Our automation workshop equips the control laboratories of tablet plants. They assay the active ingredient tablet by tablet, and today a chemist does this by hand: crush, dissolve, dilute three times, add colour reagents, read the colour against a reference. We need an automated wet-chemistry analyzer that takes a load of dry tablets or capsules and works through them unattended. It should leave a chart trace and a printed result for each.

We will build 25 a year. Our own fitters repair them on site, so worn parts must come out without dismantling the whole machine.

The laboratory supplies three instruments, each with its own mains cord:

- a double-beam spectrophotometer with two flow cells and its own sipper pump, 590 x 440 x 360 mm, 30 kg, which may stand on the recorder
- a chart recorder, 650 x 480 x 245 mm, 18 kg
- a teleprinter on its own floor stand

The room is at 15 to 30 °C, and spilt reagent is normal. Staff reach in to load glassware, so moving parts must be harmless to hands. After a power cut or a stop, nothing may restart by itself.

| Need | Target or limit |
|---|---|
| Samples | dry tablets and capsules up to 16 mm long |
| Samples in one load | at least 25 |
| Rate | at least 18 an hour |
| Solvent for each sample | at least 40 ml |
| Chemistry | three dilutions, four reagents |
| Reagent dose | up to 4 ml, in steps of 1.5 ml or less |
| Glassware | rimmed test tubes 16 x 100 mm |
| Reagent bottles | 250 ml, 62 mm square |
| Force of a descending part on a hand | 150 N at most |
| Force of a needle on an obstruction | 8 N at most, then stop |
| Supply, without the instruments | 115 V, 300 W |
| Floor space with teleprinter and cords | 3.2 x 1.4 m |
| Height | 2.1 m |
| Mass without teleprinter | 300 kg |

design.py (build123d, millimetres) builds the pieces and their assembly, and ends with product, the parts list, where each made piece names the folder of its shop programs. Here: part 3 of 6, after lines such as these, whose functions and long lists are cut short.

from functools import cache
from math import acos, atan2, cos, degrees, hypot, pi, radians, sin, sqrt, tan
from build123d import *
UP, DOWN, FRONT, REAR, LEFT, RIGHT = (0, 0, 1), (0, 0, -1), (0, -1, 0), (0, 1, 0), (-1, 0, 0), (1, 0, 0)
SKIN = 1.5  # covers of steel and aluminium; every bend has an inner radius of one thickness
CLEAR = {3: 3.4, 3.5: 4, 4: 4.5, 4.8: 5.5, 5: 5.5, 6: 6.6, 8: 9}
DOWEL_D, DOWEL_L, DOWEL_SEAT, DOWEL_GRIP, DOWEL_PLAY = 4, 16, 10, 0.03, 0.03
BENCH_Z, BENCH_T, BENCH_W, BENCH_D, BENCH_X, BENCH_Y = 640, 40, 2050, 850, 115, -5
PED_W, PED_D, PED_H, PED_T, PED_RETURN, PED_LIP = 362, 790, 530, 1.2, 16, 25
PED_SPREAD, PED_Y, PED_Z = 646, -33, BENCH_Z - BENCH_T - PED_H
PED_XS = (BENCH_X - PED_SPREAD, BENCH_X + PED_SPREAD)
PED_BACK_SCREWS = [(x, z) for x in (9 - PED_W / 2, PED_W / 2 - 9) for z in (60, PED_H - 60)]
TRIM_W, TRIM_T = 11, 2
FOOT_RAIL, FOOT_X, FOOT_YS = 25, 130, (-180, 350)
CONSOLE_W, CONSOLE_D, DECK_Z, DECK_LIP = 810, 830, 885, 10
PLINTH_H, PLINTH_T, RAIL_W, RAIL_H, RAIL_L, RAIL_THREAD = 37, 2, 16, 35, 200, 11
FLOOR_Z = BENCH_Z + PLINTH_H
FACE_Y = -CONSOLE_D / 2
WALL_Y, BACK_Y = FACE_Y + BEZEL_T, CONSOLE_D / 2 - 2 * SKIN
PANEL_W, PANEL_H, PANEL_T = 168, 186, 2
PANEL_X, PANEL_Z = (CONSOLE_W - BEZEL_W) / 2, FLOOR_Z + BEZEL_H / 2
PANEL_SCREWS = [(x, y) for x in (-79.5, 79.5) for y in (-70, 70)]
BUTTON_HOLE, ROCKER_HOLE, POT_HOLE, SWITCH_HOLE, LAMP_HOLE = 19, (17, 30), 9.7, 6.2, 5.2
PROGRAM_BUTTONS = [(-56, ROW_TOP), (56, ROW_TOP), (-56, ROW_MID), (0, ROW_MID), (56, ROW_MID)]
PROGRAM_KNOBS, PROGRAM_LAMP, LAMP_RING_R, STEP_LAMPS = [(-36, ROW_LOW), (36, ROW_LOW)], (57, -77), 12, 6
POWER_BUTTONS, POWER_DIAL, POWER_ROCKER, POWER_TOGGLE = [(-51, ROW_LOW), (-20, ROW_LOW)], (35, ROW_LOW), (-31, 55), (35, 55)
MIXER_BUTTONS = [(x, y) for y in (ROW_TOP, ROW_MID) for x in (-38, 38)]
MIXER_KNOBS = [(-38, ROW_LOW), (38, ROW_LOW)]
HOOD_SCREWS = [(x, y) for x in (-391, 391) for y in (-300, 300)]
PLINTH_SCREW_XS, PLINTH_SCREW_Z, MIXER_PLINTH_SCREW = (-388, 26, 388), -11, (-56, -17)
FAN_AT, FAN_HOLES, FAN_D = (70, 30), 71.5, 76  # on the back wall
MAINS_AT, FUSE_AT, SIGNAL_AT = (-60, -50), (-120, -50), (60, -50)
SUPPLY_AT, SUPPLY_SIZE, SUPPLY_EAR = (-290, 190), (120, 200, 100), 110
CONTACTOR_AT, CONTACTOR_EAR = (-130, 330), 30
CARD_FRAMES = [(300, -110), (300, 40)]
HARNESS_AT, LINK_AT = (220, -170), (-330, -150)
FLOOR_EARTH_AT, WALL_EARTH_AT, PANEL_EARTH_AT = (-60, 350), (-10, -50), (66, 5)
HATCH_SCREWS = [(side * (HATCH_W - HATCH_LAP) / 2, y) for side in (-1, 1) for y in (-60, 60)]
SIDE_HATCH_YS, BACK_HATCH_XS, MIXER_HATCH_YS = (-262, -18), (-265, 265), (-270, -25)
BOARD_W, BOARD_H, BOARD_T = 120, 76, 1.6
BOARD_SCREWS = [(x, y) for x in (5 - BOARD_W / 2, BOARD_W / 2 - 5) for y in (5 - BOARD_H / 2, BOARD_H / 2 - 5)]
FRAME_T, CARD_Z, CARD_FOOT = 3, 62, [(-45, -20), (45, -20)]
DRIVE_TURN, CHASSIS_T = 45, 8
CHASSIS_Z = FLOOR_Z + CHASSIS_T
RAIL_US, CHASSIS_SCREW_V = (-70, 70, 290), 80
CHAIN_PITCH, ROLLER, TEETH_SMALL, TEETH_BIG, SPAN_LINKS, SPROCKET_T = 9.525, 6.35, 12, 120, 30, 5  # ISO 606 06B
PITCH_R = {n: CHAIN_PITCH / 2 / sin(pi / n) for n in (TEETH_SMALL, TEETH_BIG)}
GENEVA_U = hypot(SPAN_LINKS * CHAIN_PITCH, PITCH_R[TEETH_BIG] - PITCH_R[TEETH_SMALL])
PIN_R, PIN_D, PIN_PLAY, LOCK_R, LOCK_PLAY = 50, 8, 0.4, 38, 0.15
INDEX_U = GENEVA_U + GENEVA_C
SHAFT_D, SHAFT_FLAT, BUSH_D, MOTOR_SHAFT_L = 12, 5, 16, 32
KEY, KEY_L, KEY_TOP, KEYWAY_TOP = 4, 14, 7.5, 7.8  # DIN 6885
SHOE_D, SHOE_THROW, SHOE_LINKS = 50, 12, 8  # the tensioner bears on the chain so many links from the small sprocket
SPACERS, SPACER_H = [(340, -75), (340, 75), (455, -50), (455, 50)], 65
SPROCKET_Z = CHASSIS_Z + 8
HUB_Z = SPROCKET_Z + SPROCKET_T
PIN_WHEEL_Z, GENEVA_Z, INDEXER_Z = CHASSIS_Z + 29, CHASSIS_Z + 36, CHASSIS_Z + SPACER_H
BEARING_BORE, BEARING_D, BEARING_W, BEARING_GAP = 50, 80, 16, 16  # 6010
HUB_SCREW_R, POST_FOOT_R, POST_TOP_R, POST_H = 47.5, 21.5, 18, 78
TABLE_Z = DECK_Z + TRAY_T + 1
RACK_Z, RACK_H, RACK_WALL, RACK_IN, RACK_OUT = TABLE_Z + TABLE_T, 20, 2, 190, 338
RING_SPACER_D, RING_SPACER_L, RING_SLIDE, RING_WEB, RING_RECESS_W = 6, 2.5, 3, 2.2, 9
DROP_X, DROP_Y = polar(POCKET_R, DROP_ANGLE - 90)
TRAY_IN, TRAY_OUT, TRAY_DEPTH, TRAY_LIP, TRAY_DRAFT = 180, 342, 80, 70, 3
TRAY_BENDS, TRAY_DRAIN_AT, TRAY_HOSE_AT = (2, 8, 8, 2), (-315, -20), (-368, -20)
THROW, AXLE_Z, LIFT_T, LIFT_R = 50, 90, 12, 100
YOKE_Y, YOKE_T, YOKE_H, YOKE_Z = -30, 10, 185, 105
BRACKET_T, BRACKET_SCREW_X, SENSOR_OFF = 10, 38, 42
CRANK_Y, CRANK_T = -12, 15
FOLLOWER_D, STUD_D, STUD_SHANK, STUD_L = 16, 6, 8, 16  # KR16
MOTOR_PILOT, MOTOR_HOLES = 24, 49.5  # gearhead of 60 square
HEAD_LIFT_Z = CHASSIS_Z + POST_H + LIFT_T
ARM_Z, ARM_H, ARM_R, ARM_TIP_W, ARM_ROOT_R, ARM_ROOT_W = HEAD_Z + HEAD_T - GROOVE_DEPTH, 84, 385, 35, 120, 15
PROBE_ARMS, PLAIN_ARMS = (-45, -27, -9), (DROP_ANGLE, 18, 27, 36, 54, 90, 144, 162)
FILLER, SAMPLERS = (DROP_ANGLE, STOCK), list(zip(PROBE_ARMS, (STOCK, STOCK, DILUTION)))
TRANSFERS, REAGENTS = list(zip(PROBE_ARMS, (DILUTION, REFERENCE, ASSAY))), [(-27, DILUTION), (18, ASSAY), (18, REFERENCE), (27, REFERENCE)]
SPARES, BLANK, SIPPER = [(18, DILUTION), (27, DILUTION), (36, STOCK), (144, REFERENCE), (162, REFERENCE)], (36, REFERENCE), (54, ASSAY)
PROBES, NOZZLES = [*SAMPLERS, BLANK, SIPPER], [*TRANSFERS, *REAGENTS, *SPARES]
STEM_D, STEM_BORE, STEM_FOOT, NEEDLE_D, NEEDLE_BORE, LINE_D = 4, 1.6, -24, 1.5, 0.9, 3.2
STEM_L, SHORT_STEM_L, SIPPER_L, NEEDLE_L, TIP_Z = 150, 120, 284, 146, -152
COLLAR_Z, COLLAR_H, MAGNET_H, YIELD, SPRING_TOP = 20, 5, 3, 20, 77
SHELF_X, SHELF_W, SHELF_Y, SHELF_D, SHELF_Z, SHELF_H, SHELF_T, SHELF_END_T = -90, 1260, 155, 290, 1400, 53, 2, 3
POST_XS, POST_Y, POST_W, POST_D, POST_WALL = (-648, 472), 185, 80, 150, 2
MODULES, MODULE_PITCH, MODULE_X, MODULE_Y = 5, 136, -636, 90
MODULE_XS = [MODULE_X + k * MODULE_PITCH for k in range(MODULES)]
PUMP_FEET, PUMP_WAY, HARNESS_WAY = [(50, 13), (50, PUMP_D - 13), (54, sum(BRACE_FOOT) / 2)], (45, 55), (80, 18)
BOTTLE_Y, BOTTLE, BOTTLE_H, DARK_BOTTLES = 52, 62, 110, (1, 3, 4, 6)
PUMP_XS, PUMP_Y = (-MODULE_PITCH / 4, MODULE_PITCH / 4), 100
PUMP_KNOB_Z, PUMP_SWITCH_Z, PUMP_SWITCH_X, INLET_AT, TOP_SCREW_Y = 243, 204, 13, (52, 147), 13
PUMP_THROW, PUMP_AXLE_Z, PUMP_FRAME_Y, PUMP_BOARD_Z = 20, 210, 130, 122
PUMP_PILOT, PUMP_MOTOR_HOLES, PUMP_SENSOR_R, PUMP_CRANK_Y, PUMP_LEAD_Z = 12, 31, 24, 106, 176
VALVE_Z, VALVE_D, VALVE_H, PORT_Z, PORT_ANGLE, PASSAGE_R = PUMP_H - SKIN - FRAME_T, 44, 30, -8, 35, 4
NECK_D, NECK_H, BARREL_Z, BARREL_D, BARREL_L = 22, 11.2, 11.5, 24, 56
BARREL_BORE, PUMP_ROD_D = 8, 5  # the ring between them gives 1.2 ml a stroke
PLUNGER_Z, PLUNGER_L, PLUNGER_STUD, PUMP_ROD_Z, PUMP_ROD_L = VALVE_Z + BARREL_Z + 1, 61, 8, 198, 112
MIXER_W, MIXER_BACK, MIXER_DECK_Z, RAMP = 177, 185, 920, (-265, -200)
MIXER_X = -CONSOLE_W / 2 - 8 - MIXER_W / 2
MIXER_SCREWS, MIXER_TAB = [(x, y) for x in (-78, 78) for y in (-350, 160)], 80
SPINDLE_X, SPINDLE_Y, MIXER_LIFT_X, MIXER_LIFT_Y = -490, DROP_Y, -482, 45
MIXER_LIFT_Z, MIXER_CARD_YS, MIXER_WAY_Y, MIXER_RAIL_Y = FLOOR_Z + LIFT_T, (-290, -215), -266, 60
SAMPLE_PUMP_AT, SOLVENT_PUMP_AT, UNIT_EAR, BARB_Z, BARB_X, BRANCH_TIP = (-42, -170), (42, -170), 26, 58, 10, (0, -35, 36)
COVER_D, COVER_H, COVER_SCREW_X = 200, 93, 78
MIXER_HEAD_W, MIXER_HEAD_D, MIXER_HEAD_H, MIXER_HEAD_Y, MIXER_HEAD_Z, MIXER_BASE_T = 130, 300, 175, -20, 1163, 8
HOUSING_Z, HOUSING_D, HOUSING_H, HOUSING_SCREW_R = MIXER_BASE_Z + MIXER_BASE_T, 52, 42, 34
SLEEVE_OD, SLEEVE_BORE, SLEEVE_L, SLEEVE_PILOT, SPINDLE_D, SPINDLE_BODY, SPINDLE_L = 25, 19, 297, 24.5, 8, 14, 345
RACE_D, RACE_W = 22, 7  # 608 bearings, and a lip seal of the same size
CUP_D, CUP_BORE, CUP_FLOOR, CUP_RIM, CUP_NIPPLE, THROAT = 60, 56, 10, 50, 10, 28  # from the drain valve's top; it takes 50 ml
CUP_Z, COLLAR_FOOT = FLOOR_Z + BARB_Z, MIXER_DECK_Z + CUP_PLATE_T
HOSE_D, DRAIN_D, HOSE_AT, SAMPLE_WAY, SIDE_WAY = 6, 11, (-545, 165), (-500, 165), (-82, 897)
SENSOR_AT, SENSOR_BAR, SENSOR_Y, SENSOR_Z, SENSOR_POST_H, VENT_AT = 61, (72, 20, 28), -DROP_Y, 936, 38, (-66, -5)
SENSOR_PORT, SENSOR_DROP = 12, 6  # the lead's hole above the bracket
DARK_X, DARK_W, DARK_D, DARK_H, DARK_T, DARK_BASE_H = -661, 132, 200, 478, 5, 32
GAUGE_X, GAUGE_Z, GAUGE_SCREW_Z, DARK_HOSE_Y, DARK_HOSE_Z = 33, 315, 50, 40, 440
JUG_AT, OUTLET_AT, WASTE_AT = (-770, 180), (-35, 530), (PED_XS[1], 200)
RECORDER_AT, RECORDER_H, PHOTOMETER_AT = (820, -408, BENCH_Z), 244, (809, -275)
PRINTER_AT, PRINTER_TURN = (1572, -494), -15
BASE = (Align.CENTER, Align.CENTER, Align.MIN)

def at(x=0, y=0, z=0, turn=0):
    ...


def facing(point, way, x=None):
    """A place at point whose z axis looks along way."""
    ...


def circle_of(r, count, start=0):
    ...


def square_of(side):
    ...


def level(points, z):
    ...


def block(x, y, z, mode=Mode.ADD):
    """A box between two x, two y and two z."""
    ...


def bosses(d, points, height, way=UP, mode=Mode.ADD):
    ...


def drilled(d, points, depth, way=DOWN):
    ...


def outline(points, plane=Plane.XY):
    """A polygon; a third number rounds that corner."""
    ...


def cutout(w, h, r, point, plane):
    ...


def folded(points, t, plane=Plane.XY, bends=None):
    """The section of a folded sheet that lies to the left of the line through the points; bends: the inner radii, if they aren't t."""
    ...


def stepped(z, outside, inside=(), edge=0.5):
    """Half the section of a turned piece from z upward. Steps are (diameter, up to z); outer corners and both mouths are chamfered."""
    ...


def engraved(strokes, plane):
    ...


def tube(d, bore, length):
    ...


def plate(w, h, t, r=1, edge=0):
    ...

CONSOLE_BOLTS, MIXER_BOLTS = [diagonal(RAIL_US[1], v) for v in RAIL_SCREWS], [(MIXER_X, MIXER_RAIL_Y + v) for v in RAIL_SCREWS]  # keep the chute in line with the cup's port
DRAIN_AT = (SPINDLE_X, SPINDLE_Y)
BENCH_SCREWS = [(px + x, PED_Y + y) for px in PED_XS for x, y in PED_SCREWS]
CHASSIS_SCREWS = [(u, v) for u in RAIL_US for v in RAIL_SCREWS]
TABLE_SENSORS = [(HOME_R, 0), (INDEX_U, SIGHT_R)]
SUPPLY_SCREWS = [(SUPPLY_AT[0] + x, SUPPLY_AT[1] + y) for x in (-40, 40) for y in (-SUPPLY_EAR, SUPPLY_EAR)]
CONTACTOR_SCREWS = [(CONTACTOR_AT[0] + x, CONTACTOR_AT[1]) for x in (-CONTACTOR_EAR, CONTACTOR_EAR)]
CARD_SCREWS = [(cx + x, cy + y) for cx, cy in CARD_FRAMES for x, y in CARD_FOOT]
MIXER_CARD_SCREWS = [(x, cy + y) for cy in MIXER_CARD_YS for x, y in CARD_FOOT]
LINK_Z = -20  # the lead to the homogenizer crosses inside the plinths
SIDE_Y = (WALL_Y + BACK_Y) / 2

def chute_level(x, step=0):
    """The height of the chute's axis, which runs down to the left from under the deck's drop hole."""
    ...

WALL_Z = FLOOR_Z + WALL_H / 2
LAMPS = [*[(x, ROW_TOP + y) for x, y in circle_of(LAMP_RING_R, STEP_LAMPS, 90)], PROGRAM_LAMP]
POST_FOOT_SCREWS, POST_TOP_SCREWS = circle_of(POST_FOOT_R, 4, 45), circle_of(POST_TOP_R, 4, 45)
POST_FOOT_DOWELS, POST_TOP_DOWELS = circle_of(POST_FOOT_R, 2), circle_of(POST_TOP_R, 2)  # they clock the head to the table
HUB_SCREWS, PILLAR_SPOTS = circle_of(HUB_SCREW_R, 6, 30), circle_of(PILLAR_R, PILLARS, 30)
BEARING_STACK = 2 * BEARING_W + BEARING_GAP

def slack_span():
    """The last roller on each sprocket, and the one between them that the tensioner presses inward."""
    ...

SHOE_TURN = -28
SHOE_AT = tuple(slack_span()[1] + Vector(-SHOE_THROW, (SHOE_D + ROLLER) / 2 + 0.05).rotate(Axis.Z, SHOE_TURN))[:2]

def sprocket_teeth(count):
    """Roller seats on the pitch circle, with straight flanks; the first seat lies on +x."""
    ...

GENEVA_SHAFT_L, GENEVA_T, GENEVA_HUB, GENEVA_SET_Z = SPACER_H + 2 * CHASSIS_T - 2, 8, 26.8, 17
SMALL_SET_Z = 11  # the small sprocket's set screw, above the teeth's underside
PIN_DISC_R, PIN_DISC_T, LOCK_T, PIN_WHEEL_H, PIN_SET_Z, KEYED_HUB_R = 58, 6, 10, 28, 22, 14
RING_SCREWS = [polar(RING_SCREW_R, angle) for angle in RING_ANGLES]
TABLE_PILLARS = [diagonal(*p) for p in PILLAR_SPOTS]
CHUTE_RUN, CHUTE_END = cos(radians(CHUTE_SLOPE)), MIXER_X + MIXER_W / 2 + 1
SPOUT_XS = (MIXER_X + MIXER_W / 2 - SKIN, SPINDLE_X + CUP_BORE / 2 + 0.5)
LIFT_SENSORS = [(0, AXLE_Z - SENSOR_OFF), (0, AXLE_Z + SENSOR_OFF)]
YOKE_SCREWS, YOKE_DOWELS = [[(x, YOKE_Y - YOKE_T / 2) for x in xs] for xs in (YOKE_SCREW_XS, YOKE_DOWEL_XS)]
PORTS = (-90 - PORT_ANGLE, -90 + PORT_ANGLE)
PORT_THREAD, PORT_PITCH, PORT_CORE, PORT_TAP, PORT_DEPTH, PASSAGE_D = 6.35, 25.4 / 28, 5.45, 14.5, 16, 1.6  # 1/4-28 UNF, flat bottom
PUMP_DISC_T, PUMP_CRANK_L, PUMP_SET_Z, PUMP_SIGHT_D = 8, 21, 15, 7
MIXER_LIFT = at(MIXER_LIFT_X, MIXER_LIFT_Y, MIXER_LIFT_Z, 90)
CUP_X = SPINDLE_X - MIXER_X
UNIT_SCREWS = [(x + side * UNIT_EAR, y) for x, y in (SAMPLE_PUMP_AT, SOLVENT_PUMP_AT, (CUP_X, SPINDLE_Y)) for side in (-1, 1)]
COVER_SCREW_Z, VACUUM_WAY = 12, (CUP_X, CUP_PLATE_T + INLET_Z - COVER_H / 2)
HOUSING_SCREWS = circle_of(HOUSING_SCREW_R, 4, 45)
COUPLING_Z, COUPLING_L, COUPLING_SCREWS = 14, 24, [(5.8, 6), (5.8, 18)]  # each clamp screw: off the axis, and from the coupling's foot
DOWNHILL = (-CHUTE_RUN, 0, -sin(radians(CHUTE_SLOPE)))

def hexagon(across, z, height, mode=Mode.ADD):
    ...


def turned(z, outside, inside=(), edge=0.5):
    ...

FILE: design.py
def make_bush():
    return turned(-CHASSIS_T, [(BUSH_D, 0), (22, 2)], [(SHAFT_D, 2)], 0.3)


def make_small_sprocket():
    with BuildPart() as part:
        extrude(sprocket_teeth(TEETH_SMALL), SPROCKET_T)
        bosses(24, [(0, 0, -6)], 23)
        drilled(SHAFT_D, [(0, 0, 17)], 23)
        drilled(5, [(12, 0, SMALL_SET_Z)], 12, LEFT)
    return part.part


def make_chain():
    big, small, centre = PITCH_R[TEETH_BIG], PITCH_R[TEETH_SMALL], Vector(GENEVA_U, 0)
    leave, kink, meet = slack_span()
    spans = [(Vector(polar(big, -60)), centre + Vector(polar(small, -60)), SPAN_LINKS), (leave, kink, SPAN_LINKS - 1 - SHOE_LINKS), (kink, meet, SHOE_LINKS)]
    rollers = [Vector(polar(big, a)) for a in range(57, 301, 360 // TEETH_BIG)] + [centre + Vector(p) for p in circle_of(small, TEETH_SMALL) if p[0] > 1]
    rollers += [kink, *(start + (end - start) * (k / links) for start, end, links in spans for k in range(1, links))]

    def loop(grow):
        ends = [Vector(polar(big + grow, a)) for a in (-60, 180, 57)], [centre + Vector(polar(small + grow, a)) for a in (60, 0, -60)]
        with BuildSketch() as sketch:
            with BuildLine():
                ThreePointArc(*ends[0])
                Polyline(ends[0][2], kink + Vector(polar(grow, SHOE_TURN + 90)), ends[1][0])
                ThreePointArc(*ends[1])
                Line(ends[1][2], ends[0][0])
            make_face()
        return sketch.sketch

    with BuildPart() as part:
        for z in (-3.4, SPROCKET_T + 0.4):
            extrude(Pos(Z=z) * loop(4.1), 3, dir=UP)
            extrude(Pos(Z=z) * loop(-4.1), 3, dir=UP, mode=Mode.SUBTRACT)
        bosses(ROLLER, [(p.X, p.Y, -0.4) for p in rollers], SPROCKET_T + 0.8)
    return part.part


def make_gearmotor():
    with BuildPart() as part:
        extrude(cutout(60, 60, 4, (0, 0), Plane.XY), -40)
        bosses(50, [(0, 0, -40)], 45, DOWN)
        bosses(44, [(0, 0, -85)], 12, DOWN)  # the brake
        bosses(MOTOR_PILOT, [(0, 0, 0)], 3)
        drilled(SHAFT_D + 0.1, [(0, 0, 3)], 23)
        drilled(5, level(square_of(MOTOR_HOLES), 0), 14)
    return part.part


def make_gearmotor_shaft():
    with BuildPart() as part:
        revolve(stepped(-19.9, [(SHAFT_D - 0.01, MOTOR_SHAFT_L)]))
        extrude(key_plan(), KEY, mode=Mode.SUBTRACT)
    return part.part


def key_plan():
    with BuildSketch(Plane.YZ.offset(KEY_TOP - KEY)) as sketch:
        with Locations((0, 24)):
            SlotOverall(KEY_L, KEY, 90)
    return sketch.sketch


def make_key():
    with BuildPart() as part:
        extrude(key_plan(), KEY)
    return part.part


def make_pump_motor():
    with BuildPart() as part:
        revolve(stepped(-60, [(33, -26), (37, 0), (PUMP_PILOT, FRAME_T)]))
        drilled(6.1, [(0, 0, FRAME_T)], 15)
        drilled(3, [(x, 0, 0) for x in (-PUMP_MOTOR_HOLES / 2, PUMP_MOTOR_HOLES / 2)], 6)
    return part.part


def make_pump_motor_shaft():
    with BuildPart() as part:
        revolve(stepped(-11.9, [(5.99, 22)], edge=0.3))
        block((-3, 3), (-4, -2.5), (6, 22), Mode.SUBTRACT)
    return part.part


def make_spindle_motor():
    with BuildPart() as part:
        revolve(stepped(-2, [(29.9, 0), (79, 5), (57, 100)]))
        drilled(8.1, [(0, 0, -2)], 22, UP)
        drilled(CLEAR[4], level(HOUSING_SCREWS, 5), 5)
    return part.part


def make_follower():
    with BuildPart() as part:
        revolve(stepped(-STUD_L, [(STUD_D, 0), (10, 1), (FOLLOWER_D, 12)]))
        hexagon(4, 12, -4, Mode.SUBTRACT)
    return part.part


def make_test_tube():
    with BuildPart() as part:
        revolve(outline([(0, -98.5), (8, -98.5, 7.5), (8, 0), (9.3, 0), (9.3, 1.5), (7.1, 1.5), (7.1, -97.6, 6.6), (0, -97.6)], Plane.XZ))
    return part.part


def make_depth_collar():
    with BuildPart() as part:
        add(tube(8, STEM_D, COLLAR_H))
        drilled(2, [(4, 0, COLLAR_H / 2)], 4, LEFT)
    return part.part


OUTLET_TIP = (-13, 0, 3)


def make_union():
    """Two check valves in one body: the needle opens to the top port, and that to the side outlet."""
    with BuildPart() as part:
        revolve(stepped(-6, [(10, 12)], [(STEM_D, 0), (2, 6), (PORT_THREAD, 12)]))
        hexagon(13, -2, 10)
        bosses(5.5, [OUTLET_TIP], 10, RIGHT)
        drilled(STEM_D, [(0, 0, 0)], 6)
        drilled(2, [(0, 0, 0)], 6, UP)
        drilled(PORT_THREAD, [(0, 0, 6)], 6, UP)
        drilled(2, [OUTLET_TIP], -OUTLET_TIP[0], RIGHT)
        drilled(LINE_D, [OUTLET_TIP], 6, RIGHT)
    return part.part


def make_coupling():
    with BuildPart() as part:
        revolve(stepped(0, [(16, COUPLING_L)], [(SPINDLE_D, COUPLING_L)]))
        block((0, 8), (-0.4, 0.4), (0, COUPLING_L), Mode.SUBTRACT)
        for x, z in COUPLING_SCREWS:
            drilled(4.2, [(x, -8, z)], 5, REAR)
            bosses(3.8, [(x, -5, z)], 2, REAR)
            bosses(2, [(x, -3, z)], 6, REAR)
    return part.part


def make_sleeve_clip():
    with BuildPart() as part:
        add(tube(SLEEVE_OD + 5, SLEEVE_OD, 6))
        bosses(5, [(-SLEEVE_OD / 2 - 3.5, -8, 3)], 14, REAR)
    return part.part


def make_sipper_elbow():
    with BuildPart() as part:
        block((-9, 9), (-9, 9), (-14, 18))
        drilled(STEM_D, [(0, 0, 0)], 14)
        drilled(2, [(0, 0, 0)], 10, UP)
        drilled(2, [(0, 0, 9)], 9, LEFT)
        drilled(PORT_THREAD, [(-9, 0, 9)], 6, RIGHT)
    return part.part


def make_arm_knob():
    return turned(-65, [(5, 0), (9, 29), (20, 39)], edge=0.6)


def make_knob(skirt, grip, height):
    with BuildPart() as part:
        revolve(outline([(8, 0), (skirt / 2, 0), (skirt / 2, 1.5), (grip / 2, 5), (grip / 2 - 1, height, 1.5), (0, height), (0, 16), (3.175, 16), (3.175, 6), (8, 6)], Plane.XZ))
        with Locations((0, 0, 6)):
            with PolarLocations(grip / 2 + 1, 8, 22.5):
                Cylinder(2.5, height, align=BASE, mode=Mode.SUBTRACT)
    return part.part


def make_button(w=BUTTON_HOLE, h=BUTTON_HOLE):
    """The housing of a push button or rocker, with the panel's face on z = 0 and a springy catch at each side."""
    with BuildPart() as part:
        extrude(cutout(w - 0.2, h - 0.2, 0.6, (0, 0), Plane.XY), -30)
        for side in (-1, 1):
            edge, catch = w / 2 - 0.1, -PANEL_T - 0.05
            block(sorted((side * (edge - 2), side * w)), (-5, 5), (-16, -1), Mode.SUBTRACT)
            arm = [(edge - 0.8, -16), (edge, -16), (edge, -8), (edge + 0.7, catch), (edge, catch), (edge, -1.4), (edge - 0.8, -1.4)]
            extrude(outline([(side * x, z) for x, z in arm], Plane.XZ), 4, both=True)
        extrude(cutout(w + 5, h + 5, 1, (0, 0), Plane.XY), 4)
        block((2 - w / 2, w / 2 - 2), (2 - h / 2, h / 2 - 2), (0, 4), Mode.SUBTRACT)
    return part.part


def make_button_lens(w=BUTTON_HOLE, h=BUTTON_HOLE):
    return plate(w - 4.2, h - 4.2, 7)


def make_control():
    return turned(-14, [(24, 0), (9.5, 7), (6.35, 19)], edge=0.3)

def make_toggle():
    with BuildPart() as part:
        block((-6.5, 6.5), (-4, 4), (-12, 0))
        bosses(6, [(0, 0, 0)], 7)
        bosses(3, [(0, -1.2, 6)], 11, (0, 0.2, 0.98))
    return part.part


def make_push():
    return turned(-12, [(9.5, 0), (6, 6), (4, 10)], edge=0.3)


def make_lamp():
    with BuildPart() as part:
        revolve(outline([(0, 0), (2.9, 0), (2.9, 1), (2.5, 1), (2.5, 8.6, 2.4), (0, 8.6)], Plane.XZ))
        with Locations((-1.25, 0), (1.25, 0)):
            Box(0.5, 0.5, 4, align=(Align.CENTER, Align.CENTER, Align.MAX))
    return part.part


def make_gland():
    with BuildPart() as part:
        revolve(stepped(-8, [(16, 0), (15.2, 7), (21.2, 25)], [(9, 25)], 1))
        hexagon(19, 0, 3.5)
        drilled(9, [(0, 0, 4)], 4)
    return part.part


def make_supply():
    w, d, h = SUPPLY_SIZE
    with BuildPart() as part:
        block((-w / 2, w / 2), (-d / 2, d / 2), (0, h))
        block((-w / 2, w / 2), (-SUPPLY_EAR - 10, SUPPLY_EAR + 10), (0, 2))
        drilled(CLEAR[4.8], [(x - SUPPLY_AT[0], y - SUPPLY_AT[1], 2) for x, y in SUPPLY_SCREWS], 2)
        with Locations(*[(0, 12 * k, h) for k in range(-6, 7)]):
            Box(w - 30, 5, 4, mode=Mode.SUBTRACT)
    return part.part


def make_contactor():
    with BuildPart() as part:
        block((-20, 20), (-25, 25), (0, 60))
        block((-CONTACTOR_EAR - 8, CONTACTOR_EAR + 8), (-10, 10), (0, 2))
        drilled(CLEAR[4.8], [(x, 0, 2) for x in (-CONTACTOR_EAR, CONTACTOR_EAR)], 2)
    return part.part


def make_fan():
    with BuildPart() as part:
        add(plate(80, 80, 25, 4))
        drilled(FAN_D, [(0, 0, 25)], 25)
        drilled(4.4, level(square_of(FAN_HOLES), 25), 25)
        bosses(32, [(0, 0, 2)], 21)
        with Locations((0, 0, 12)):
            with PolarLocations(26.5, 7):
                Box(24, 14, 1.5, rotation=(35, 0, 0))
    return part.part


def make_barrel():
    return turned(0, [(BARREL_D, BARREL_L - 3), (31, BARREL_L)], [(BARREL_BORE, BARREL_L)], 0.6)


def make_check_valve():
    """Its nose seals on the port's flat bottom."""
    with BuildPart() as part:
        revolve(stepped(-PORT_DEPTH, [(5.3, 3 - PORT_DEPTH), (PORT_THREAD, 1), (9, 16)], edge=0.3))
        hexagon(10, 3, 8)
        drilled(2, [(0, 0, 16)], 16 + PORT_DEPTH)
    return part.part


def make_line_tee():
    """Its tail passes through a module's front; the lines from two bottles meet in it."""
    with BuildPart() as part:
        revolve(stepped(-8, [(6, 0), (10, 14)]))
        bosses(7, [(-12, 0, 7)], 12, RIGHT)
        drilled(2, [(0, 0, 14)], 22)
        drilled(2, [(-12, 0, 7)], 12, RIGHT)
        for mouth, inward in (((0, 0, 14), DOWN), ((0, 0, -8), UP), ((-12, 0, 7), RIGHT)):
            drilled(LINE_D, [mouth], 5, inward)
    return part.part


def make_lip_seal():
    with BuildPart() as part:
        r = RACE_D / 2 + 0.1
        revolve(outline([(r, 0), (r, RACE_W), (7, RACE_W), (7, 6), (4.6, 5), (4.3, 2.5), (3.8, 1), (4.8, 0.3), (5.6, 4), (9.4, 5), (9.4, 0)], Plane.XZ))
    return part.part


def make_grommet(hole, bore, groove):
    return turned(-groove - 2, [(hole + 1.8, -groove), (hole - 0.2, 0), (hole + 6, 2)], [(bore, 2)])


def make_o_ring(bore, cord):
    with BuildPart() as part:
        Torus((bore + cord) / 2, cord / 2)
    return part.part


def unit_foot():
    block((-UNIT_EAR - 7, UNIT_EAR + 7), (-8, 8), (0, 2))
    drilled(CLEAR[4.8], [(x, 0, 2) for x in (-UNIT_EAR, UNIT_EAR)], 2)


def make_liquid_pump(barb):
    with BuildPart() as part:
        unit_foot()
        block((-18, 18), (-8, 16), (0, 44))
        bosses(30, [(0, -8, 22)], 30, FRONT)
        bosses(barb, [(x, 4, 44) for x in (-BARB_X, BARB_X)], BARB_Z - 44)
    return part.part


def make_drain_valve():
    """The cup screws into its top, onto an O-ring. The small barb branches off that inlet; the outlet points down."""
    with BuildPart() as part:
        unit_foot()
        block((-15, 15), (-25, 15), (0, 44))
        bosses(28, [(0, 15, 22)], 35, REAR)
        bosses(22, [(0, 0, 44)], BARB_Z - 44)
        bosses(8, [(0, 0, 0)], 14, DOWN)
        bosses(2, [BRANCH_TIP], 10, REAR)
        drilled(10, [(0, 0, BARB_Z)], CUP_NIPPLE + 1)
    return part.part


def make_bottle():
    with BuildPart() as part:
        for wall, mode in ((0, Mode.ADD), (1, Mode.SUBTRACT)):
            side = BOTTLE - 2 * wall
            extrude(cutout(side, side, 9 - wall, (0, 0), Plane.XY.offset(wall)), 82 - 16 * wall, mode=mode)
            if not wall:
                revolve(outline([(22.5, 82), (45, 66), (45, 83), (22.5, 83)], Plane.XZ), mode=Mode.SUBTRACT)
                revolve(stepped(81, [(44, 87), (54, BOTTLE_H)], edge=1.5))
        drilled(41, [(0, 0, 60)], BOTTLE_H - 62, UP)
        drilled(4, [(0, 0, BOTTLE_H)], 3)
    return part.part


def make_jug():
    with BuildPart() as part:
        outside = [(0, 0), (75, 0, 14), (75, 232, 50), (20, 282, 12), (20, 325), (23, 325), (23, 351, 2), (4, 351)]
        inside = [(4, 347), (16, 347), (16, 280, 14), (72, 230, 47), (72, 4, 11), (0, 4)]
        revolve(outline(outside + inside, Plane.XZ))
        with Locations(Location((-33, 0, 300), (90, 0, 0))):
            Torus(12, 4.5)
    return part.part


def make_waste_bottle():
    with BuildPart() as part:
        revolve(outline([(0, 0), (110, 0, 15), (110, 300, 40), (28, 350), (28, 390), (26, 390), (26, 349), (108, 299, 38), (108, 2, 13), (0, 2)], Plane.XZ))
    return part.part


def make_vacuum_pump():
    with BuildPart() as part:
        bosses(16, [(x, y, 0) for x in (-35, 35) for y in (-55, 55)], 10)
        block((-45, 45), (-68, 68), (10, 20))
        bosses(76, [(0, -70, 56)], 100, REAR)
        block((-42, 42), (30, 70), (20, 125))
        revolve(Pos(0, 45, 0) * stepped(125, [(16, 140), (60, 290), (12, 295), (4.5, 305)], edge=2), Axis((0, 45, 0), UP))
    return part.part


def make_gauge_scale():
    with BuildPart() as part:
        add(plate(66, 134, 8, 2))
        drilled(4, [(0, z, 0) for z in (-GAUGE_SCREW_Z, GAUGE_SCREW_Z)], 6.5, UP)
        extrude(engraved([[(-14 if k % 2 else -22, 5 * k), (-8, 5 * k)] for k in range(-11, 12)], Plane.XY.offset(8)), -0.3, mode=Mode.SUBTRACT)
    return part.part


def make_gauge_tube():
    with BuildPart() as part:
        block((0, 28), (-66, 66), (8, 20))
        bosses(14, [(14, -42, 20)], 108, REAR)
    return part.part


def make_gauge_valve():
    with BuildPart() as part:
        revolve(stepped(20, [(12, 28), (18, 40)], edge=1))
        bosses(6, [(0, 0, 24)], 22, LEFT)
    return part.part


def make_outlet_box():
    with BuildPart() as part:
        add(plate(105, 55, 105, 6))
        for x in (-24, 24):
            bosses(32, [(x, -27.5, z) for z in (32, 74)], 3, FRONT)
    return part.part


def slab(x, side, mode=Mode.ADD):
    """A side view (y, z) drawn out between two x."""
    extrude(outline(side, Plane.YZ.offset(x[0])), x[1] - x[0], dir=RIGHT, mode=mode)


def tapered(x, y, z, lean):
    """A plinth that widens upward by lean on each side."""
    w, d, centre = x[1] - x[0], y[1] - y[0], (sum(x) / 2, sum(y) / 2)
    loft([cutout(w - 2 * lean, d - 2 * lean, 6, centre, Plane.XY.offset(z[0])), cutout(w, d, 6, centre, Plane.XY.offset(z[1]))], ruled=True)


def make_recorder_base():
    with BuildPart() as part:
        tapered((-311, 311), (12, 468), (20, 69), 6)
        bosses(24, [(x, y, 0) for x in (-276, 276) for y in (32, 440)], 20)
    return part.part


def make_recorder():
    with BuildPart() as part:
        slab((-323, 323), [(0, 69), (480, 69), (478, 169), (2, 169)])
        block((-319, 319), (6, 474), (169, 173))
        slab((-322, 322), [(2, 173), (478, 173), (477, 210, 3), (3, 210, 3)])
        slab((-303, 296), [(138, 210), (476, 210), (474, RECORDER_H, 3), (141, RECORDER_H, 3)])
        for x, z in ((-310, 69), (-108, 173), (274, 173)):
            block((x - 0.6, x + 0.6), (-1, 4), (z, 210), Mode.SUBTRACT)
        block((-90, 256), (130, 160), (210, 224), Mode.SUBTRACT)
        block((-283, -135), (35, 105), (204, 210), Mode.SUBTRACT)
        bosses(16, [(290, 100, 210)], 10)
    return part.part


def make_recorder_controls():
    with BuildPart() as part:
        block((-282, -136), (36, 104), (204, 207))
        with Locations(*[(-270 + 16 * k, y, 207) for k in (0, 1, 2, 4, 6, 8) for y in (52, 84) if (k, y) != (6, 52)]):
            Box(10, 20, 12, align=BASE)
        bosses(18, [(-166, 66, 207)], 26)
    return part.part


def make_recorder_keys():
    with BuildPart() as part:
        block((-228, -216), (40, 96), (207, 221))
        block((-196, -184), (40, 96), (207, 221))
        block((-228, -184), (96, 100), (207, 212))
    return part.part


def make_pen_rail():
    with BuildPart() as part:
        block((-89, 255), (139, 160), (213, 224))
        block((-68, -52), (128, 139), (213, 246))
    return part.part


def make_chart():
    with BuildPart() as part:
        with BuildSketch(Plane.YZ.offset(-73)):
            with BuildLine():
                FilletPolyline((158, 210.3), (-7, 210.3), (-12, 96), radius=12)
                offset(amount=0.3)
            make_face()
        extrude(amount=317)
        drilled(4, [(x, -20, 104 + 12.7 * k) for x in (-65, 236) for k in range(8)], 20, REAR)
    return part.part


def make_photometer_base():
    with BuildPart() as part:
        tapered((-283, 277), (14, 411), (22, 76), 6)
        bosses(24, [(x, y, 0) for x in (-240, 240) for y in (50, 315)], 22)
    return part.part


READOUT_X, READOUT_FOOT, READOUT_TOP = (-71, 259), (75, 229), (125, 358)
READOUT_FACE = Plane((sum(READOUT_X) / 2, *READOUT_FOOT), RIGHT, (0, READOUT_FOOT[1] - READOUT_TOP[1], READOUT_TOP[0] - READOUT_FOOT[0]))


def make_photometer():
    with BuildPart() as part:
        slab((-294, 294), [(0, 76), (425, 76), (423, 176), (2, 176)])
        block((-290, 290), (6, 419), (176, 179))
        slab((-293, 293), [(2, 179), (423, 179), (422, 210, 3), (3, 210, 3)])
        block((-294, -135), (-14, 4), (73, 174))
        slab((-294, -135), [(-14, 177), (4, 177), (4, 208), (-13, 208, 3)])
        block((-222, -206), (-14, -8), (177, 210), Mode.SUBTRACT)
        bosses(14, [(-198, -14, 110)], 2, FRONT)
        for x in (0, 112, 281):
            block((x - 0.6, x + 0.6), (-1, 4), (76, 176), Mode.SUBTRACT)
        block((-135.6, -134.4), (4, 200), (208, 211), Mode.SUBTRACT)
        with Locations(*[(x, 250 + 12 * k, 210) for x in (-220, -160) for k in range(7)]):
            Box(30, 5, 4, mode=Mode.SUBTRACT)
        bosses(8, [(-275, 190, 210), (-150, 190, 210), (-95, 250, 210), (275, 180, 210)], 9)
        block((READOUT_X[0] + 12, READOUT_X[1] - 10), (88, 280), (210, READOUT_FOOT[1]))
        slab(READOUT_X, [(*READOUT_FOOT, 4), (295, READOUT_FOOT[1], 4), (285, READOUT_TOP[1], 8), (*READOUT_TOP, 8)])
        extrude(cutout(306, 96, 3, (0, 78), READOUT_FACE), -4, mode=Mode.SUBTRACT)
        drilled(7, [tuple(READOUT_FACE.from_local_coords((x, 18))) for x in (-148, 148)], 2, tuple(-READOUT_FACE.z_dir))
    return part.part


def make_readout_panel():
    with BuildPart() as part:
        extrude(cutout(305, 95, 3, (0, 78), Plane.XY.offset(-4)), 2)
        extrude(cutout(62, 30, 3, (-104, 102), Plane.XY.offset(-2)), -1.5, mode=Mode.SUBTRACT)
        extrude(cutout(44, 17, 1, (104, 52), Plane.XY.offset(-2)), -1.5, mode=Mode.SUBTRACT)
        for x in (-52, 52):
            block((x - 0.6, x + 0.6), (34, 122), (-2, -1))
    return part.part


def make_readout_keys():
    with BuildPart() as part:
        with Locations(*[(16 * k, 0, 0) for k in range(-2, 3)]):
            Box(14, 16, 9, align=BASE)
        block((-39, 39), (-8, 8), (0, 1))
    return part.part


STAND_W, STAND_Y, PRINTER_Z, PRINTER_X = 460, (190, 360), 655, (-228, 243)
PRINTER_SIDE = [(28, PRINTER_Z), (480, PRINTER_Z), (480, 872, 25), (330, 872, 60), (230, 849, 60), (142, 790, 4), (140, 772), (45, 735), (18, 724, 5), (10, 672, 5)]
KEYBOARD = Plane((-52, 45, 735), RIGHT, (0, -37, 95))


def make_printer_stand():
    with BuildPart() as part:
        x = STAND_W / 2
        front = [(-x, 78), (28 - x, 78), (32 - x, 116, 28), (x - 32, 116, 28), (x - 28, 78), (x, 78), (x, PRINTER_Z), (-x, PRINTER_Z)]
        extrude(outline(front, Plane.XZ.offset(-STAND_Y[0])), STAND_Y[1] - STAND_Y[0], dir=REAR)
        for side in ((-x, 26 - x), (x - 26, x)):
            slab(side, [(0, 0), (30, 0), (STAND_Y[0], 40, 60), (STAND_Y[1], 40, 60), (470, 0), (500, 0), (500, 20, 5), (STAND_Y[1], 78), (STAND_Y[0], 78), (0, 20, 5)])
    return part.part


def make_printer():
    with BuildPart() as part:
        slab(PRINTER_X, PRINTER_SIDE)
        slab((122, PRINTER_X[1] - 4), [(38, 725), (38, 736), (230, 852, 200), (330, 875), (440, 875), (440, 800)])
        block((PRINTER_X[0], PRINTER_X[1]), (0, 24), (721, 722.5), Mode.SUBTRACT)
        block((PRINTER_X[0], PRINTER_X[1]), (0, 14), (673, 674.5), Mode.SUBTRACT)
        block((-172, 60), (335, 470), (830, 880), Mode.SUBTRACT)
        drilled(5, [(-192 + 39 * k, 0, 698) for k in range(8)], 17, REAR)
        bosses(22, [(177, 16, 694)], 16, FRONT)
        bosses(9, [(181, 130, 785)], 26, (0, -0.5, 0.87))
        bosses(36, [(PRINTER_X[0] - 36, 290, 842)], 16, RIGHT)
        bosses(16, [(PRINTER_X[0] - 22, 290, 842)], 30, RIGHT)
    return part.part


def make_printer_keys():
    with BuildPart() as part:
        block((-126, 126), (2, 98), (0, 1))
        rows = [(13, 0, 86), (13, 4, 67), (14, 5, 48), (12, -5, 29)]
        bosses(15, [(19 * (k - (count - 1) / 2) + shift, y, 1) for count, shift, y in rows for k in range(count)], 11)
        block((-40, 40), (5, 16), (1, 11))
    return part.part


def make_printer_paper():
    with BuildPart() as part:
        bosses(70, [(-164, 410, 865)], 216, RIGHT)
    return part.part


COPY_X, COPY_Y, COPY_Z, COPY_T, GUIDE_X, GUIDE_Z, GUIDE_LUG = (-176, 70), 380, (970, 1182), 2, 81, 1094, 8


def make_copy_holder():
    """Stands on two thin legs astride the paper roll."""
    (left, right), (low, high) = COPY_X, COPY_Z
    with BuildPart() as part:
        block(COPY_X, (COPY_Y, COPY_Y + COPY_T), COPY_Z)
        block(COPY_X, (COPY_Y - 10, COPY_Y), (low, low + COPY_T))
        for x in (left, right - COPY_T):
            block((x, x + COPY_T), (COPY_Y, COPY_Y + 20), (PRINTER_SIDE[2][1], high))
        for z in (low, high - 2 * GUIDE_LUG):
            block((right, GUIDE_X + 5), (COPY_Y, COPY_Y + 10), (z, z + GUIDE_LUG))
    return part.part


def make_line_guide():
    """A wire that holds the sheet, on a slider beside the copy holder."""
    (left, right), (low, high), foot = COPY_X, COPY_Z, GUIDE_Z - 22
    with BuildPart() as part:
        bosses(4, [(GUIDE_X, COPY_Y + 5, low + GUIDE_LUG)], high - low - 3 * GUIDE_LUG)
        block((right + 2, GUIDE_X + 10), (COPY_Y - 4, COPY_Y + 10), (foot - 2, foot + 32))
        wire = [(left, GUIDE_Z), (right - 28, GUIDE_Z), (right, foot), (GUIDE_X, foot)]
        extrude(folded(wire, 3, Plane.XZ.offset(-COPY_Y)), 3, dir=FRONT)
    return part.part


def make_tape_punch():
    with BuildPart() as part:
        x = (-324, PRINTER_X[0])
        slab(x, [(28, PRINTER_Z), (440, PRINTER_Z), (440, 822), (250, 822, 20), (160, 790, 10), (150, 765), (40, 738, 10), (12, 675, 5)])
        slab((x[0], x[0] + 56), [(270, 822), (440, 822), (440, 870, 15), (330, 870, 30)])
        bosses(11, [(u, y, z) for u in (-302, -268) for y, z in ((180, 792), (215, 805))], 14, (0, -0.34, 0.94))
        block((-305, -250), (85, 125), (745, 772))
        block((-314, -304), (50, 62), (735, 752))
    return part.part


def make_chad_box():
    with BuildPart() as part:
        slab((-293, -236), [(200, 462, 4), (310, 462, 4), (320, PRINTER_Z), (195, PRINTER_Z)])
        block((-294, -235), (194, 200), (492, 502), Mode.SUBTRACT)
    return part.part


INTERFACE_Y, INTERFACE_Z = 70, 535


def make_interface():
    with BuildPart() as part:
        block((-95, 101), (INTERFACE_Y, STAND_Y[0]), (438, 631))
        extrude(cutout(166, 170, 2, (3, INTERFACE_Z), Plane.XZ.offset(-INTERFACE_Y)), -3, mode=Mode.SUBTRACT)
        block((-92, 94), (STAND_Y[0] - 2, STAND_Y[0]), (320, 438))
        for x in (-92, 92):
            slab((x, x + 2), [(STAND_Y[0], 320), (STAND_Y[0], 438), (110, 438), (STAND_Y[0] - 12, 320)])
        bosses(8, [(x, STAND_Y[0] - 2, 332) for x in (-72, 74)], 3, FRONT)
    return part.part


INTERFACE_SWITCHES = [(-51, 46), (-14, 46), (23, 46), (60, 46), (4, -31)]


# ---- Where the copies stand

def within(frames, *places):
    return [frame * place for frame in frames for place in places]


def heads(points, way):
    """Places for screws whose heads look along way."""
    return [facing(p, way) for p in points]


def station(angle, r=0, z=ARM_Z):
    """Along the radius of a station; angles count from the front, positive to the right."""
    return at(0, 0, z, angle - 90) * at(r)


def flipped(x=0, y=0, z=0):
    return Location((x, y, z), (0, 180, 0))


def on(panel, points, z=0):
    return [panel * at(x, y, z) for x, y in points]


PEDESTALS = [at(x, PED_Y, PED_Z) for x in PED_XS]
DRIVE = at(turn=DRIVE_TURN)
MIXER = at(MIXER_X, 0, FLOOR_Z)
PANELS = [facing((x, WALL_Y + SKIN + PANEL_T, PANEL_Z), FRONT) for x in (-PANEL_X, PANEL_X, MIXER_X)]
PROGRAM, POWER, MIXING = PANELS
BACK_WALL = facing((0, BACK_Y, WALL_Z), FRONT)
LIFTS = [at(z=HEAD_LIFT_Z), MIXER_LIFT]
MODULE_FRAMES = [at(x, MODULE_Y, SHELF_Z) for x in MODULE_XS]
PUMPS = within(MODULE_FRAMES, *[at(x) for x in PUMP_XS])
KNOBBED = [pump for k, pump in enumerate(PUMPS) if k >= 6 or k % 2 == 0]
PUMP_KNOBS = within(KNOBBED, facing((0, SKIN, PUMP_KNOB_Z), FRONT))
PANEL_KNOBS = on(PROGRAM, PROGRAM_KNOBS) + on(POWER, [POWER_DIAL]) + on(MIXING, MIXER_KNOBS)
BUTTONS = on(PROGRAM, PROGRAM_BUTTONS, PANEL_T) + on(POWER, POWER_BUTTONS, PANEL_T) + on(MIXING, MIXER_BUTTONS, PANEL_T)
TOGGLE = on(POWER, [POWER_TOGGLE])
PUMP_SWITCHES = within(KNOBBED, *heads([(x, SKIN, PUMP_SWITCH_Z) for x in (-PUMP_SWITCH_X, PUMP_SWITCH_X)], FRONT))
CARDS = [at(x, y, FLOOR_Z) for x, y in CARD_FRAMES] + [MIXER * at(0, y) for y in MIXER_CARD_YS]
BOARDS = within(CARDS, facing((0, 0, CARD_Z), FRONT)) + within(MODULE_FRAMES, facing((0, PUMP_FRAME_Y, PUMP_BOARD_Z), FRONT))
GEARMOTORS = [DRIVE * facing((INDEX_U, 0, INDEXER_Z + CHASSIS_T), DOWN), *within(LIFTS, facing((0, BRACKET_T / 2, AXLE_Z), FRONT))]
PUMP_MOTORS = within(PUMPS, facing((0, PUMP_FRAME_Y + FRAME_T, PUMP_AXLE_Z), FRONT))
PUMP_CRANKS = within(PUMPS, facing((0, PUMP_CRANK_Y, PUMP_AXLE_Z), REAR))
VALVES = within(PUMPS, at(0, PUMP_Y, VALVE_Z))
PORT_SEATS = [within([valve], *[facing((*polar(VALVE_D / 2, a), PORT_Z), (*polar(1, a), 0)) for a in PORTS]) for valve in VALVES]
SYRINGES = [2 * k for k in range(len(SAMPLERS))]  # these pumps have open ports, and only draw a sample into their line and push it back
FED = [k for k in range(len(PUMPS)) if k not in SYRINGES]  # these draw by their outer port, from the bottle in front of them or, on a transfer module, from both of its bottles
HOLDERS = [station(*p) for p in [*PROBES, FILLER]]
NOZZLE_SEATS = [station(*p) for p in NOZZLES]
PLUGGED = (5, 6, 10, 11)
UNIONS = [holder * at(z=STEM_FOOT + STEM_L, turn=180 * (to > r)) for holder, (_, r), (_, to) in zip(HOLDERS, SAMPLERS, TRANSFERS)]
ARMS = (*PROBE_ARMS, *PLAIN_ARMS)
SIPPER_TOP = TIP_Z + 9 + SIPPER_L
ELBOW = at(*polar(SIPPER[1], SIPPER[0] - 90), ARM_Z + SIPPER_TOP)
SPINDLE = at(SPINDLE_X, SPINDLE_Y, HOUSING_Z)
MIXER_HEAD = at(SPINDLE_X, MIXER_HEAD_Y)
CUP, CUP_COLLAR = [at(SPINDLE_X, SPINDLE_Y, z) for z in (CUP_Z, COLLAR_FOOT)]
CHUTE, SPOUT = [facing((x, DROP_Y, chute_level(x, k)), DOWNHILL, (DOWNHILL[2], 0, CHUTE_RUN)) for k, x in enumerate((DROP_X, SPOUT_XS[0]))]
TRAY_DRAIN = at(*TRAY_DRAIN_AT, DECK_Z - TRAY_DEPTH)
COVER_TOP = MIXER_DECK_Z + COVER_H
COVER_FRONT = facing((MIXER_X, MIXER_LIFT_Y - COVER_D / 2 + SKIN, MIXER_DECK_Z + COVER_H / 2), FRONT)
SENSOR = at(MIXER_X + MIXER_W / 2, SENSOR_Y, SENSOR_Z)
SENSOR_POST = SENSOR * at(SENSOR_AT, 0, SENSOR_BAR[2] / 2)
SAMPLE_PUMP, SOLVENT_PUMP, DRAIN_VALVE = on(MIXER, [SAMPLE_PUMP_AT, SOLVENT_PUMP_AT, (CUP_X, SPINDLE_Y)])
VENT = at(MIXER_X + VENT_AT[0], MIXER_LIFT_Y + VENT_AT[1], COVER_TOP)
DARK_Z = BENCH_Z + DARK_BASE_H
DARK = at(DARK_X, 0, DARK_Z + DARK_H / 2)
GAUGE = facing((DARK_X + GAUGE_X, -DARK_D / 2, DARK_Z + DARK_T + GAUGE_Z), FRONT)
BOTTLES = [at(x + u, BOTTLE_Y, SHELF_Z) for x in MODULE_XS for u in PUMP_XS]
RECORDER, PHOTOMETER, PRINTER = at(*RECORDER_AT), at(*PHOTOMETER_AT, BENCH_Z + RECORDER_H), at(*PRINTER_AT, 0, PRINTER_TURN)
READOUT = PHOTOMETER * READOUT_FACE.location
INTERFACE = PRINTER * facing((0, INTERFACE_Y + 3, INTERFACE_Z), FRONT)
BACK_FITTINGS = [BACK_WALL * facing((x, y, 0), DOWN) for x, y in (MAINS_AT, SIGNAL_AT, FUSE_AT)]
EARTHS = [(at(*FLOOR_EARTH_AT, FLOOR_Z, 180), PLINTH_T), (BACK_WALL * at(*WALL_EARTH_AT, SKIN, 90), SKIN)]  # masked from the coat; each with its sheet's thickness
WELD_STUD = POWER * flipped(*PANEL_EARTH_AT) * at(turn=90)
EARTH_SEATS = [*[place for place, _ in EARTHS], WELD_STUD * at(z=0.8)]
HATCHES = heads([(CONSOLE_W / 2 - SKIN, y, WALL_Z) for y in SIDE_HATCH_YS], RIGHT) + heads([(x, BACK_Y, WALL_Z) for x in BACK_HATCH_XS], REAR)
HATCHES += heads([(MIXER_X - MIXER_W / 2, y, WALL_Z) for y in MIXER_HATCH_YS], LEFT)
SHOE = DRIVE * at(*SHOE_AT, SPROCKET_Z, SHOE_TURN)
PLUNGERS = within(PUMPS, at(0, PUMP_Y, PLUNGER_Z))
TEES = within(MODULE_FRAMES[:3], facing((INLET_AT[0], 0, INLET_AT[1]), FRONT))  # on the transfer modules

PLACES = {
    "Bench top": [at(z=BENCH_Z - BENCH_T)],
    "Pedestal side": within(PEDESTALS, facing((-PED_W / 2, 0, PED_H / 2), RIGHT), facing((PED_W / 2, 0, PED_H / 2), LEFT)),
    "Pedestal floor": PEDESTALS,
    "Pedestal top": within(PEDESTALS, flipped(z=PED_H)),
    "Pedestal front": within(PEDESTALS, facing((0, 2 * PED_T - PED_D / 2, (PED_H - 5) / 2), FRONT)),
    "Pedestal back": within(PEDESTALS, facing((0, PED_D / 2, PED_H / 2), REAR)),
    "Pedestal trim": within(PEDESTALS, *[facing((side * (PED_W / 2 - PED_RETURN - TRIM_W / 2 - 0.3), PED_T - PED_D / 2, (PED_H - 5) / 2), FRONT) for side in (-1, 1)]),
    "Foot rail": within(PEDESTALS, *[facing((0, y, -FOOT_RAIL / 2), RIGHT) for y in FOOT_YS]),
    "Levelling foot": within(PEDESTALS, *[at(x, y, -PED_Z) for y in FOOT_YS for x in (-FOOT_X, FOOT_X)]),
    "Bench screw": heads(level(BENCH_SCREWS, BENCH_Z - BENCH_T - PED_T), DOWN),
    "Pedestal screw": within(PEDESTALS, *heads([(x, PED_D / 2 + PED_T, z) for x, z in PED_BACK_SCREWS], REAR)),
    "Waste bottle": [at(*p, PED_Z + PED_T) for p in (DRAIN_AT, WASTE_AT)],
    "Bench washer": heads(level(CONSOLE_BOLTS, BENCH_Z - BENCH_T), DOWN),
    "Bench bolt": heads(level(CONSOLE_BOLTS + MIXER_BOLTS, BENCH_Z - BENCH_T - PED_T), DOWN),

    "Console plinth": [at(z=FLOOR_Z)],
    "Chassis rail": [frame * facing((u, v, BENCH_Z + RAIL_H / 2), REAR, LEFT) for frame, u, v in [*[(DRIVE, u, 0) for u in RAIL_US], (at(), MIXER_X, MIXER_RAIL_Y)]],
    "Deck": [flipped(z=DECK_Z)],
    "Console left side": [facing((SKIN - CONSOLE_W / 2, SIDE_Y, WALL_Z), RIGHT)],
    "Console side": [facing((CONSOLE_W / 2 - SKIN, SIDE_Y, WALL_Z), LEFT)],
    "Console front": [facing((0, WALL_Y, WALL_Z), REAR, LEFT)],
    "Console back": [BACK_WALL],
    "Console fascia": [facing((0, FACE_Y, PANEL_Z), REAR)],
    "Hood screw": heads(level(HOOD_SCREWS, FLOOR_Z - PLINTH_T), DOWN) + within([MIXER], *heads(level(MIXER_SCREWS, -PLINTH_T), DOWN)),
    "Plinth screw": heads([(x, -BACK_Y, FLOOR_Z + PLINTH_SCREW_Z) for x in PLINTH_SCREW_XS], FRONT) + [MIXER * facing((MIXER_PLINTH_SCREW[0], FACE_Y + 3, MIXER_PLINTH_SCREW[1]), FRONT)],
    "Hatch": HATCHES,
    "Hatch screw": within(HATCHES, *heads(level(HATCH_SCREWS, SKIN), UP)),
    "Bezel": within(PANELS, at(z=PANEL_T + SKIN)),
    "Program panel": [PROGRAM],
    "Power panel": [POWER],
    "Mixer panel": [MIXING],
    "Panel screw": within(PANELS, *heads(level(PANEL_SCREWS, 0), DOWN)),
    "Button": BUTTONS[:6] + BUTTONS[7:],
    "Button lens": BUTTONS[:6] + BUTTONS[7:],
    "Latching button": BUTTONS[6:7],
    "Latching lens": BUTTONS[6:7],
    "Rocker": on(POWER, [POWER_ROCKER], PANEL_T),
    "Rocker lens": on(POWER, [POWER_ROCKER], PANEL_T),
    "Toggle": TOGGLE,
    "Switch nut": within(TOGGLE, at(z=PANEL_T)) + within(PUMP_SWITCHES, at(z=SKIN)) + within(TEES, flipped(z=-SKIN)),
    "Lamp": on(PROGRAM, LAMPS, -1),
    "Potentiometer": PANEL_KNOBS,
    "Stroke switch": PUMP_KNOBS,
    "Panel nut": within(PANEL_KNOBS, at(z=PANEL_T)) + within(PUMP_KNOBS, at(z=SKIN)),
    "Knob": within(PANEL_KNOBS, at(z=3)),
    "Fan": on(BACK_WALL, [FAN_AT], SKIN),
    "Fan screw": within(on(BACK_WALL, [FAN_AT]), *heads(level(square_of(FAN_HOLES), 0), DOWN)),
    "Fan nut": on(BACK_WALL * at(*FAN_AT), square_of(FAN_HOLES), SKIN + 25),
    "Gland": BACK_FITTINGS[:2],
    "Fuse holder": BACK_FITTINGS[2:],
    "Gland nut": within(BACK_FITTINGS, flipped(z=-SKIN)),
    "Supply": [at(*SUPPLY_AT, FLOOR_Z)],
    "Contactor": [at(*CONTACTOR_AT, FLOOR_Z)],
    "Floor screw": heads(level(SUPPLY_SCREWS + CONTACTOR_SCREWS, FLOOR_Z + 2) + level(CARD_SCREWS, FLOOR_Z + FRAME_T), UP) + within([MIXER], *heads(level(MIXER_CARD_SCREWS, FRAME_T) + level(UNIT_SCREWS, 2), UP)),
    "Earth stud": [place * flipped(z=-t) for place, t in EARTHS],
    "Weld stud": [WELD_STUD],
    "Earth washer": EARTH_SEATS,
    "Earth nut": within(EARTH_SEATS, at(z=0.5), at(z=4.5)),
    "Earth lug": within(EARTH_SEATS, at(z=3.7)),
    "Large grommet": [at(*p, FLOOR_Z) for p in (HARNESS_AT, LINK_AT, (MIXER_X, MIXER_WAY_Y))] + [at(POST_XS[1], POST_Y, SHELF_Z)],
    "Grommet": [facing((2 * SKIN + PLINTH_T - CONSOLE_W / 2, LINK_AT[1], FLOOR_Z + LINK_Z), RIGHT), MIXER * facing((MIXER_W / 2 - 1, LINK_AT[1], LINK_Z), RIGHT), facing((MIXER_X - MIXER_W / 2, *SIDE_WAY), LEFT)]
    + within(MODULE_FRAMES, at(*PUMP_WAY)) + [at(*TRAY_HOSE_AT, FLOOR_Z)],
    "Small grommet": within(PUMPS, facing((0, PUMP_FRAME_Y, PUMP_LEAD_Z), FRONT)) + [*[at(*p, MIXER_DECK_Z) for p in (HOSE_AT, SAMPLE_WAY)], COVER_FRONT * at(*VACUUM_WAY, SKIN)],
    "Drip tray": [at(z=DECK_Z)],
    "Tray drain": [TRAY_DRAIN],
    "Chute": [CHUTE],
    "Card frame": CARDS,
    "Sequencer board": BOARDS[:1],
    "Relay board": BOARDS[1:],

    "Board screw": within(BOARDS, *heads(level(BOARD_SCREWS, BOARD_T), UP)),

    "Chassis": [DRIVE * at(z=FLOOR_Z)],
    "Chassis screw": within([DRIVE], *heads(level(CHASSIS_SCREWS, CHASSIS_Z), UP)),
    "Centre post": [at(z=CHASSIS_Z)],
    "Centre post screw": within([DRIVE], *heads(level(POST_FOOT_SCREWS, FLOOR_Z), DOWN)),
    "Dowel": within([DRIVE], *[at(*p, CHASSIS_Z + DOWEL_SEAT - DOWEL_L) for p in POST_FOOT_DOWELS]) + [at(*p, CHASSIS_Z + POST_H - DOWEL_SEAT) for p in POST_TOP_DOWELS]
    + within(LIFTS, *[at(*p, YOKE_Z + YOKE_H - DOWEL_SEAT) for p in YOKE_DOWELS]),
    "Hub": [DRIVE * at(z=HUB_Z)],
    "Hub bearing inner": [at(z=HUB_Z), at(z=HUB_Z + BEARING_W + BEARING_GAP)],
    "Hub bearing outer": [at(z=HUB_Z), at(z=HUB_Z + BEARING_W + BEARING_GAP)],
    "Bearing spacer": [at(z=HUB_Z + BEARING_W)],
    "Locknut": [at(z=HUB_Z + BEARING_STACK)],
    "Table sprocket": [DRIVE * at(z=SPROCKET_Z)],
    "Hub screw": within([DRIVE], *heads(level(HUB_SCREWS, SPROCKET_Z), DOWN)),
    "Pillar": [at(*p, HUB_Z) for p in TABLE_PILLARS],
    "Pillar screw": heads(level(TABLE_PILLARS, SPROCKET_Z), DOWN),
    "Chain": [DRIVE * at(z=SPROCKET_Z)],
    "Shoe spacer": [SHOE * at(z=CHASSIS_Z - SPROCKET_Z)],
    "Chain shoe": [SHOE],
    "Shoe screw": [SHOE * at(z=SPROCKET_T)],
    "Small sprocket": [DRIVE * at(GENEVA_U, 0, SPROCKET_Z)],
    "Geneva shaft": [DRIVE * at(GENEVA_U, 0, FLOOR_Z + 1)],
    "Geneva wheel": [DRIVE * at(GENEVA_U, 0, GENEVA_Z)],
    "Pin wheel": [DRIVE * at(INDEX_U, 0, PIN_WHEEL_Z)],
    "Geneva pin": [DRIVE * at(INDEX_U + PIN_R, 0, PIN_WHEEL_Z)],
    "Bush": [DRIVE * at(GENEVA_U, 0, CHASSIS_Z), DRIVE * flipped(GENEVA_U, 0, INDEXER_Z)],
    "Indexer spacer": [DRIVE * at(*p, CHASSIS_Z) for p in SPACERS],
    "Indexer plate": [DRIVE * at(z=INDEXER_Z)],
    "Indexer screw": within([DRIVE], *heads(level(SPACERS, INDEXER_Z + CHASSIS_T), UP)),
    "Set screw": within([DRIVE], *heads([(u + 6, 0, z) for u, z in ((GENEVA_U + SHAFT_FLAT, GENEVA_Z + GENEVA_SET_Z), (GENEVA_U + SHAFT_FLAT, SPROCKET_Z + SMALL_SET_Z), (INDEX_U + KEY_TOP, PIN_WHEEL_Z + PIN_SET_Z))], RIGHT))
    + within(LIFTS, facing((KEY_TOP + 6, CRANK_Y - CRANK_T / 2, AXLE_Z), RIGHT)),
    "Gearmotor": GEARMOTORS,
    "Gearmotor shaft": GEARMOTORS,
    "Key": GEARMOTORS,
    "Gearmotor screw": within(GEARMOTORS[:1], *heads(level(square_of(MOTOR_HOLES), CHASSIS_T), UP)) + within(GEARMOTORS[1:], *heads(level(square_of(MOTOR_HOLES), BRACKET_T), UP)),
    "Photocell": [DRIVE * at(*p, z) for p, z in zip(TABLE_SENSORS, (SPROCKET_Z - 2, PIN_WHEEL_Z - 3))] + within(LIFTS, *heads([(x, CRANK_Y + 2, z) for x, z in LIFT_SENSORS], FRONT))
    + within(PUMPS, facing((0, PUMP_CRANK_Y + PUMP_DISC_T + 2, PUMP_AXLE_Z + PUMP_SENSOR_R), FRONT)),
    "Sample photocell": [SENSOR_POST * flipped(z=-SENSOR_BAR[2] - SENSOR_DROP)],
    "Photocell nut": [DRIVE * at(*p, CHASSIS_Z) for p in TABLE_SENSORS] + within(LIFTS, *heads([(x, BRACKET_T / 2, z) for x, z in LIFT_SENSORS], REAR))
    + within(PUMPS, facing((0, PUMP_FRAME_Y, PUMP_AXLE_Z + PUMP_SENSOR_R), FRONT)) + [SENSOR_POST * flipped(z=-SENSOR_BAR[2])],

    "Table plate": [at(z=TABLE_Z)],
    "Pocket ring": [at(z=RACK_Z)],
    "Ring spacer": heads(level(RING_SCREWS, RACK_Z), DOWN),
    "Ring screw": heads(level(RING_SCREWS, RACK_Z - RING_SPACER_L), DOWN),
    "Inner ring": [at(z=RACK_Z)],
    "Table spacer": [at(*p, RACK_Z) for p in TABLE_PILLARS],
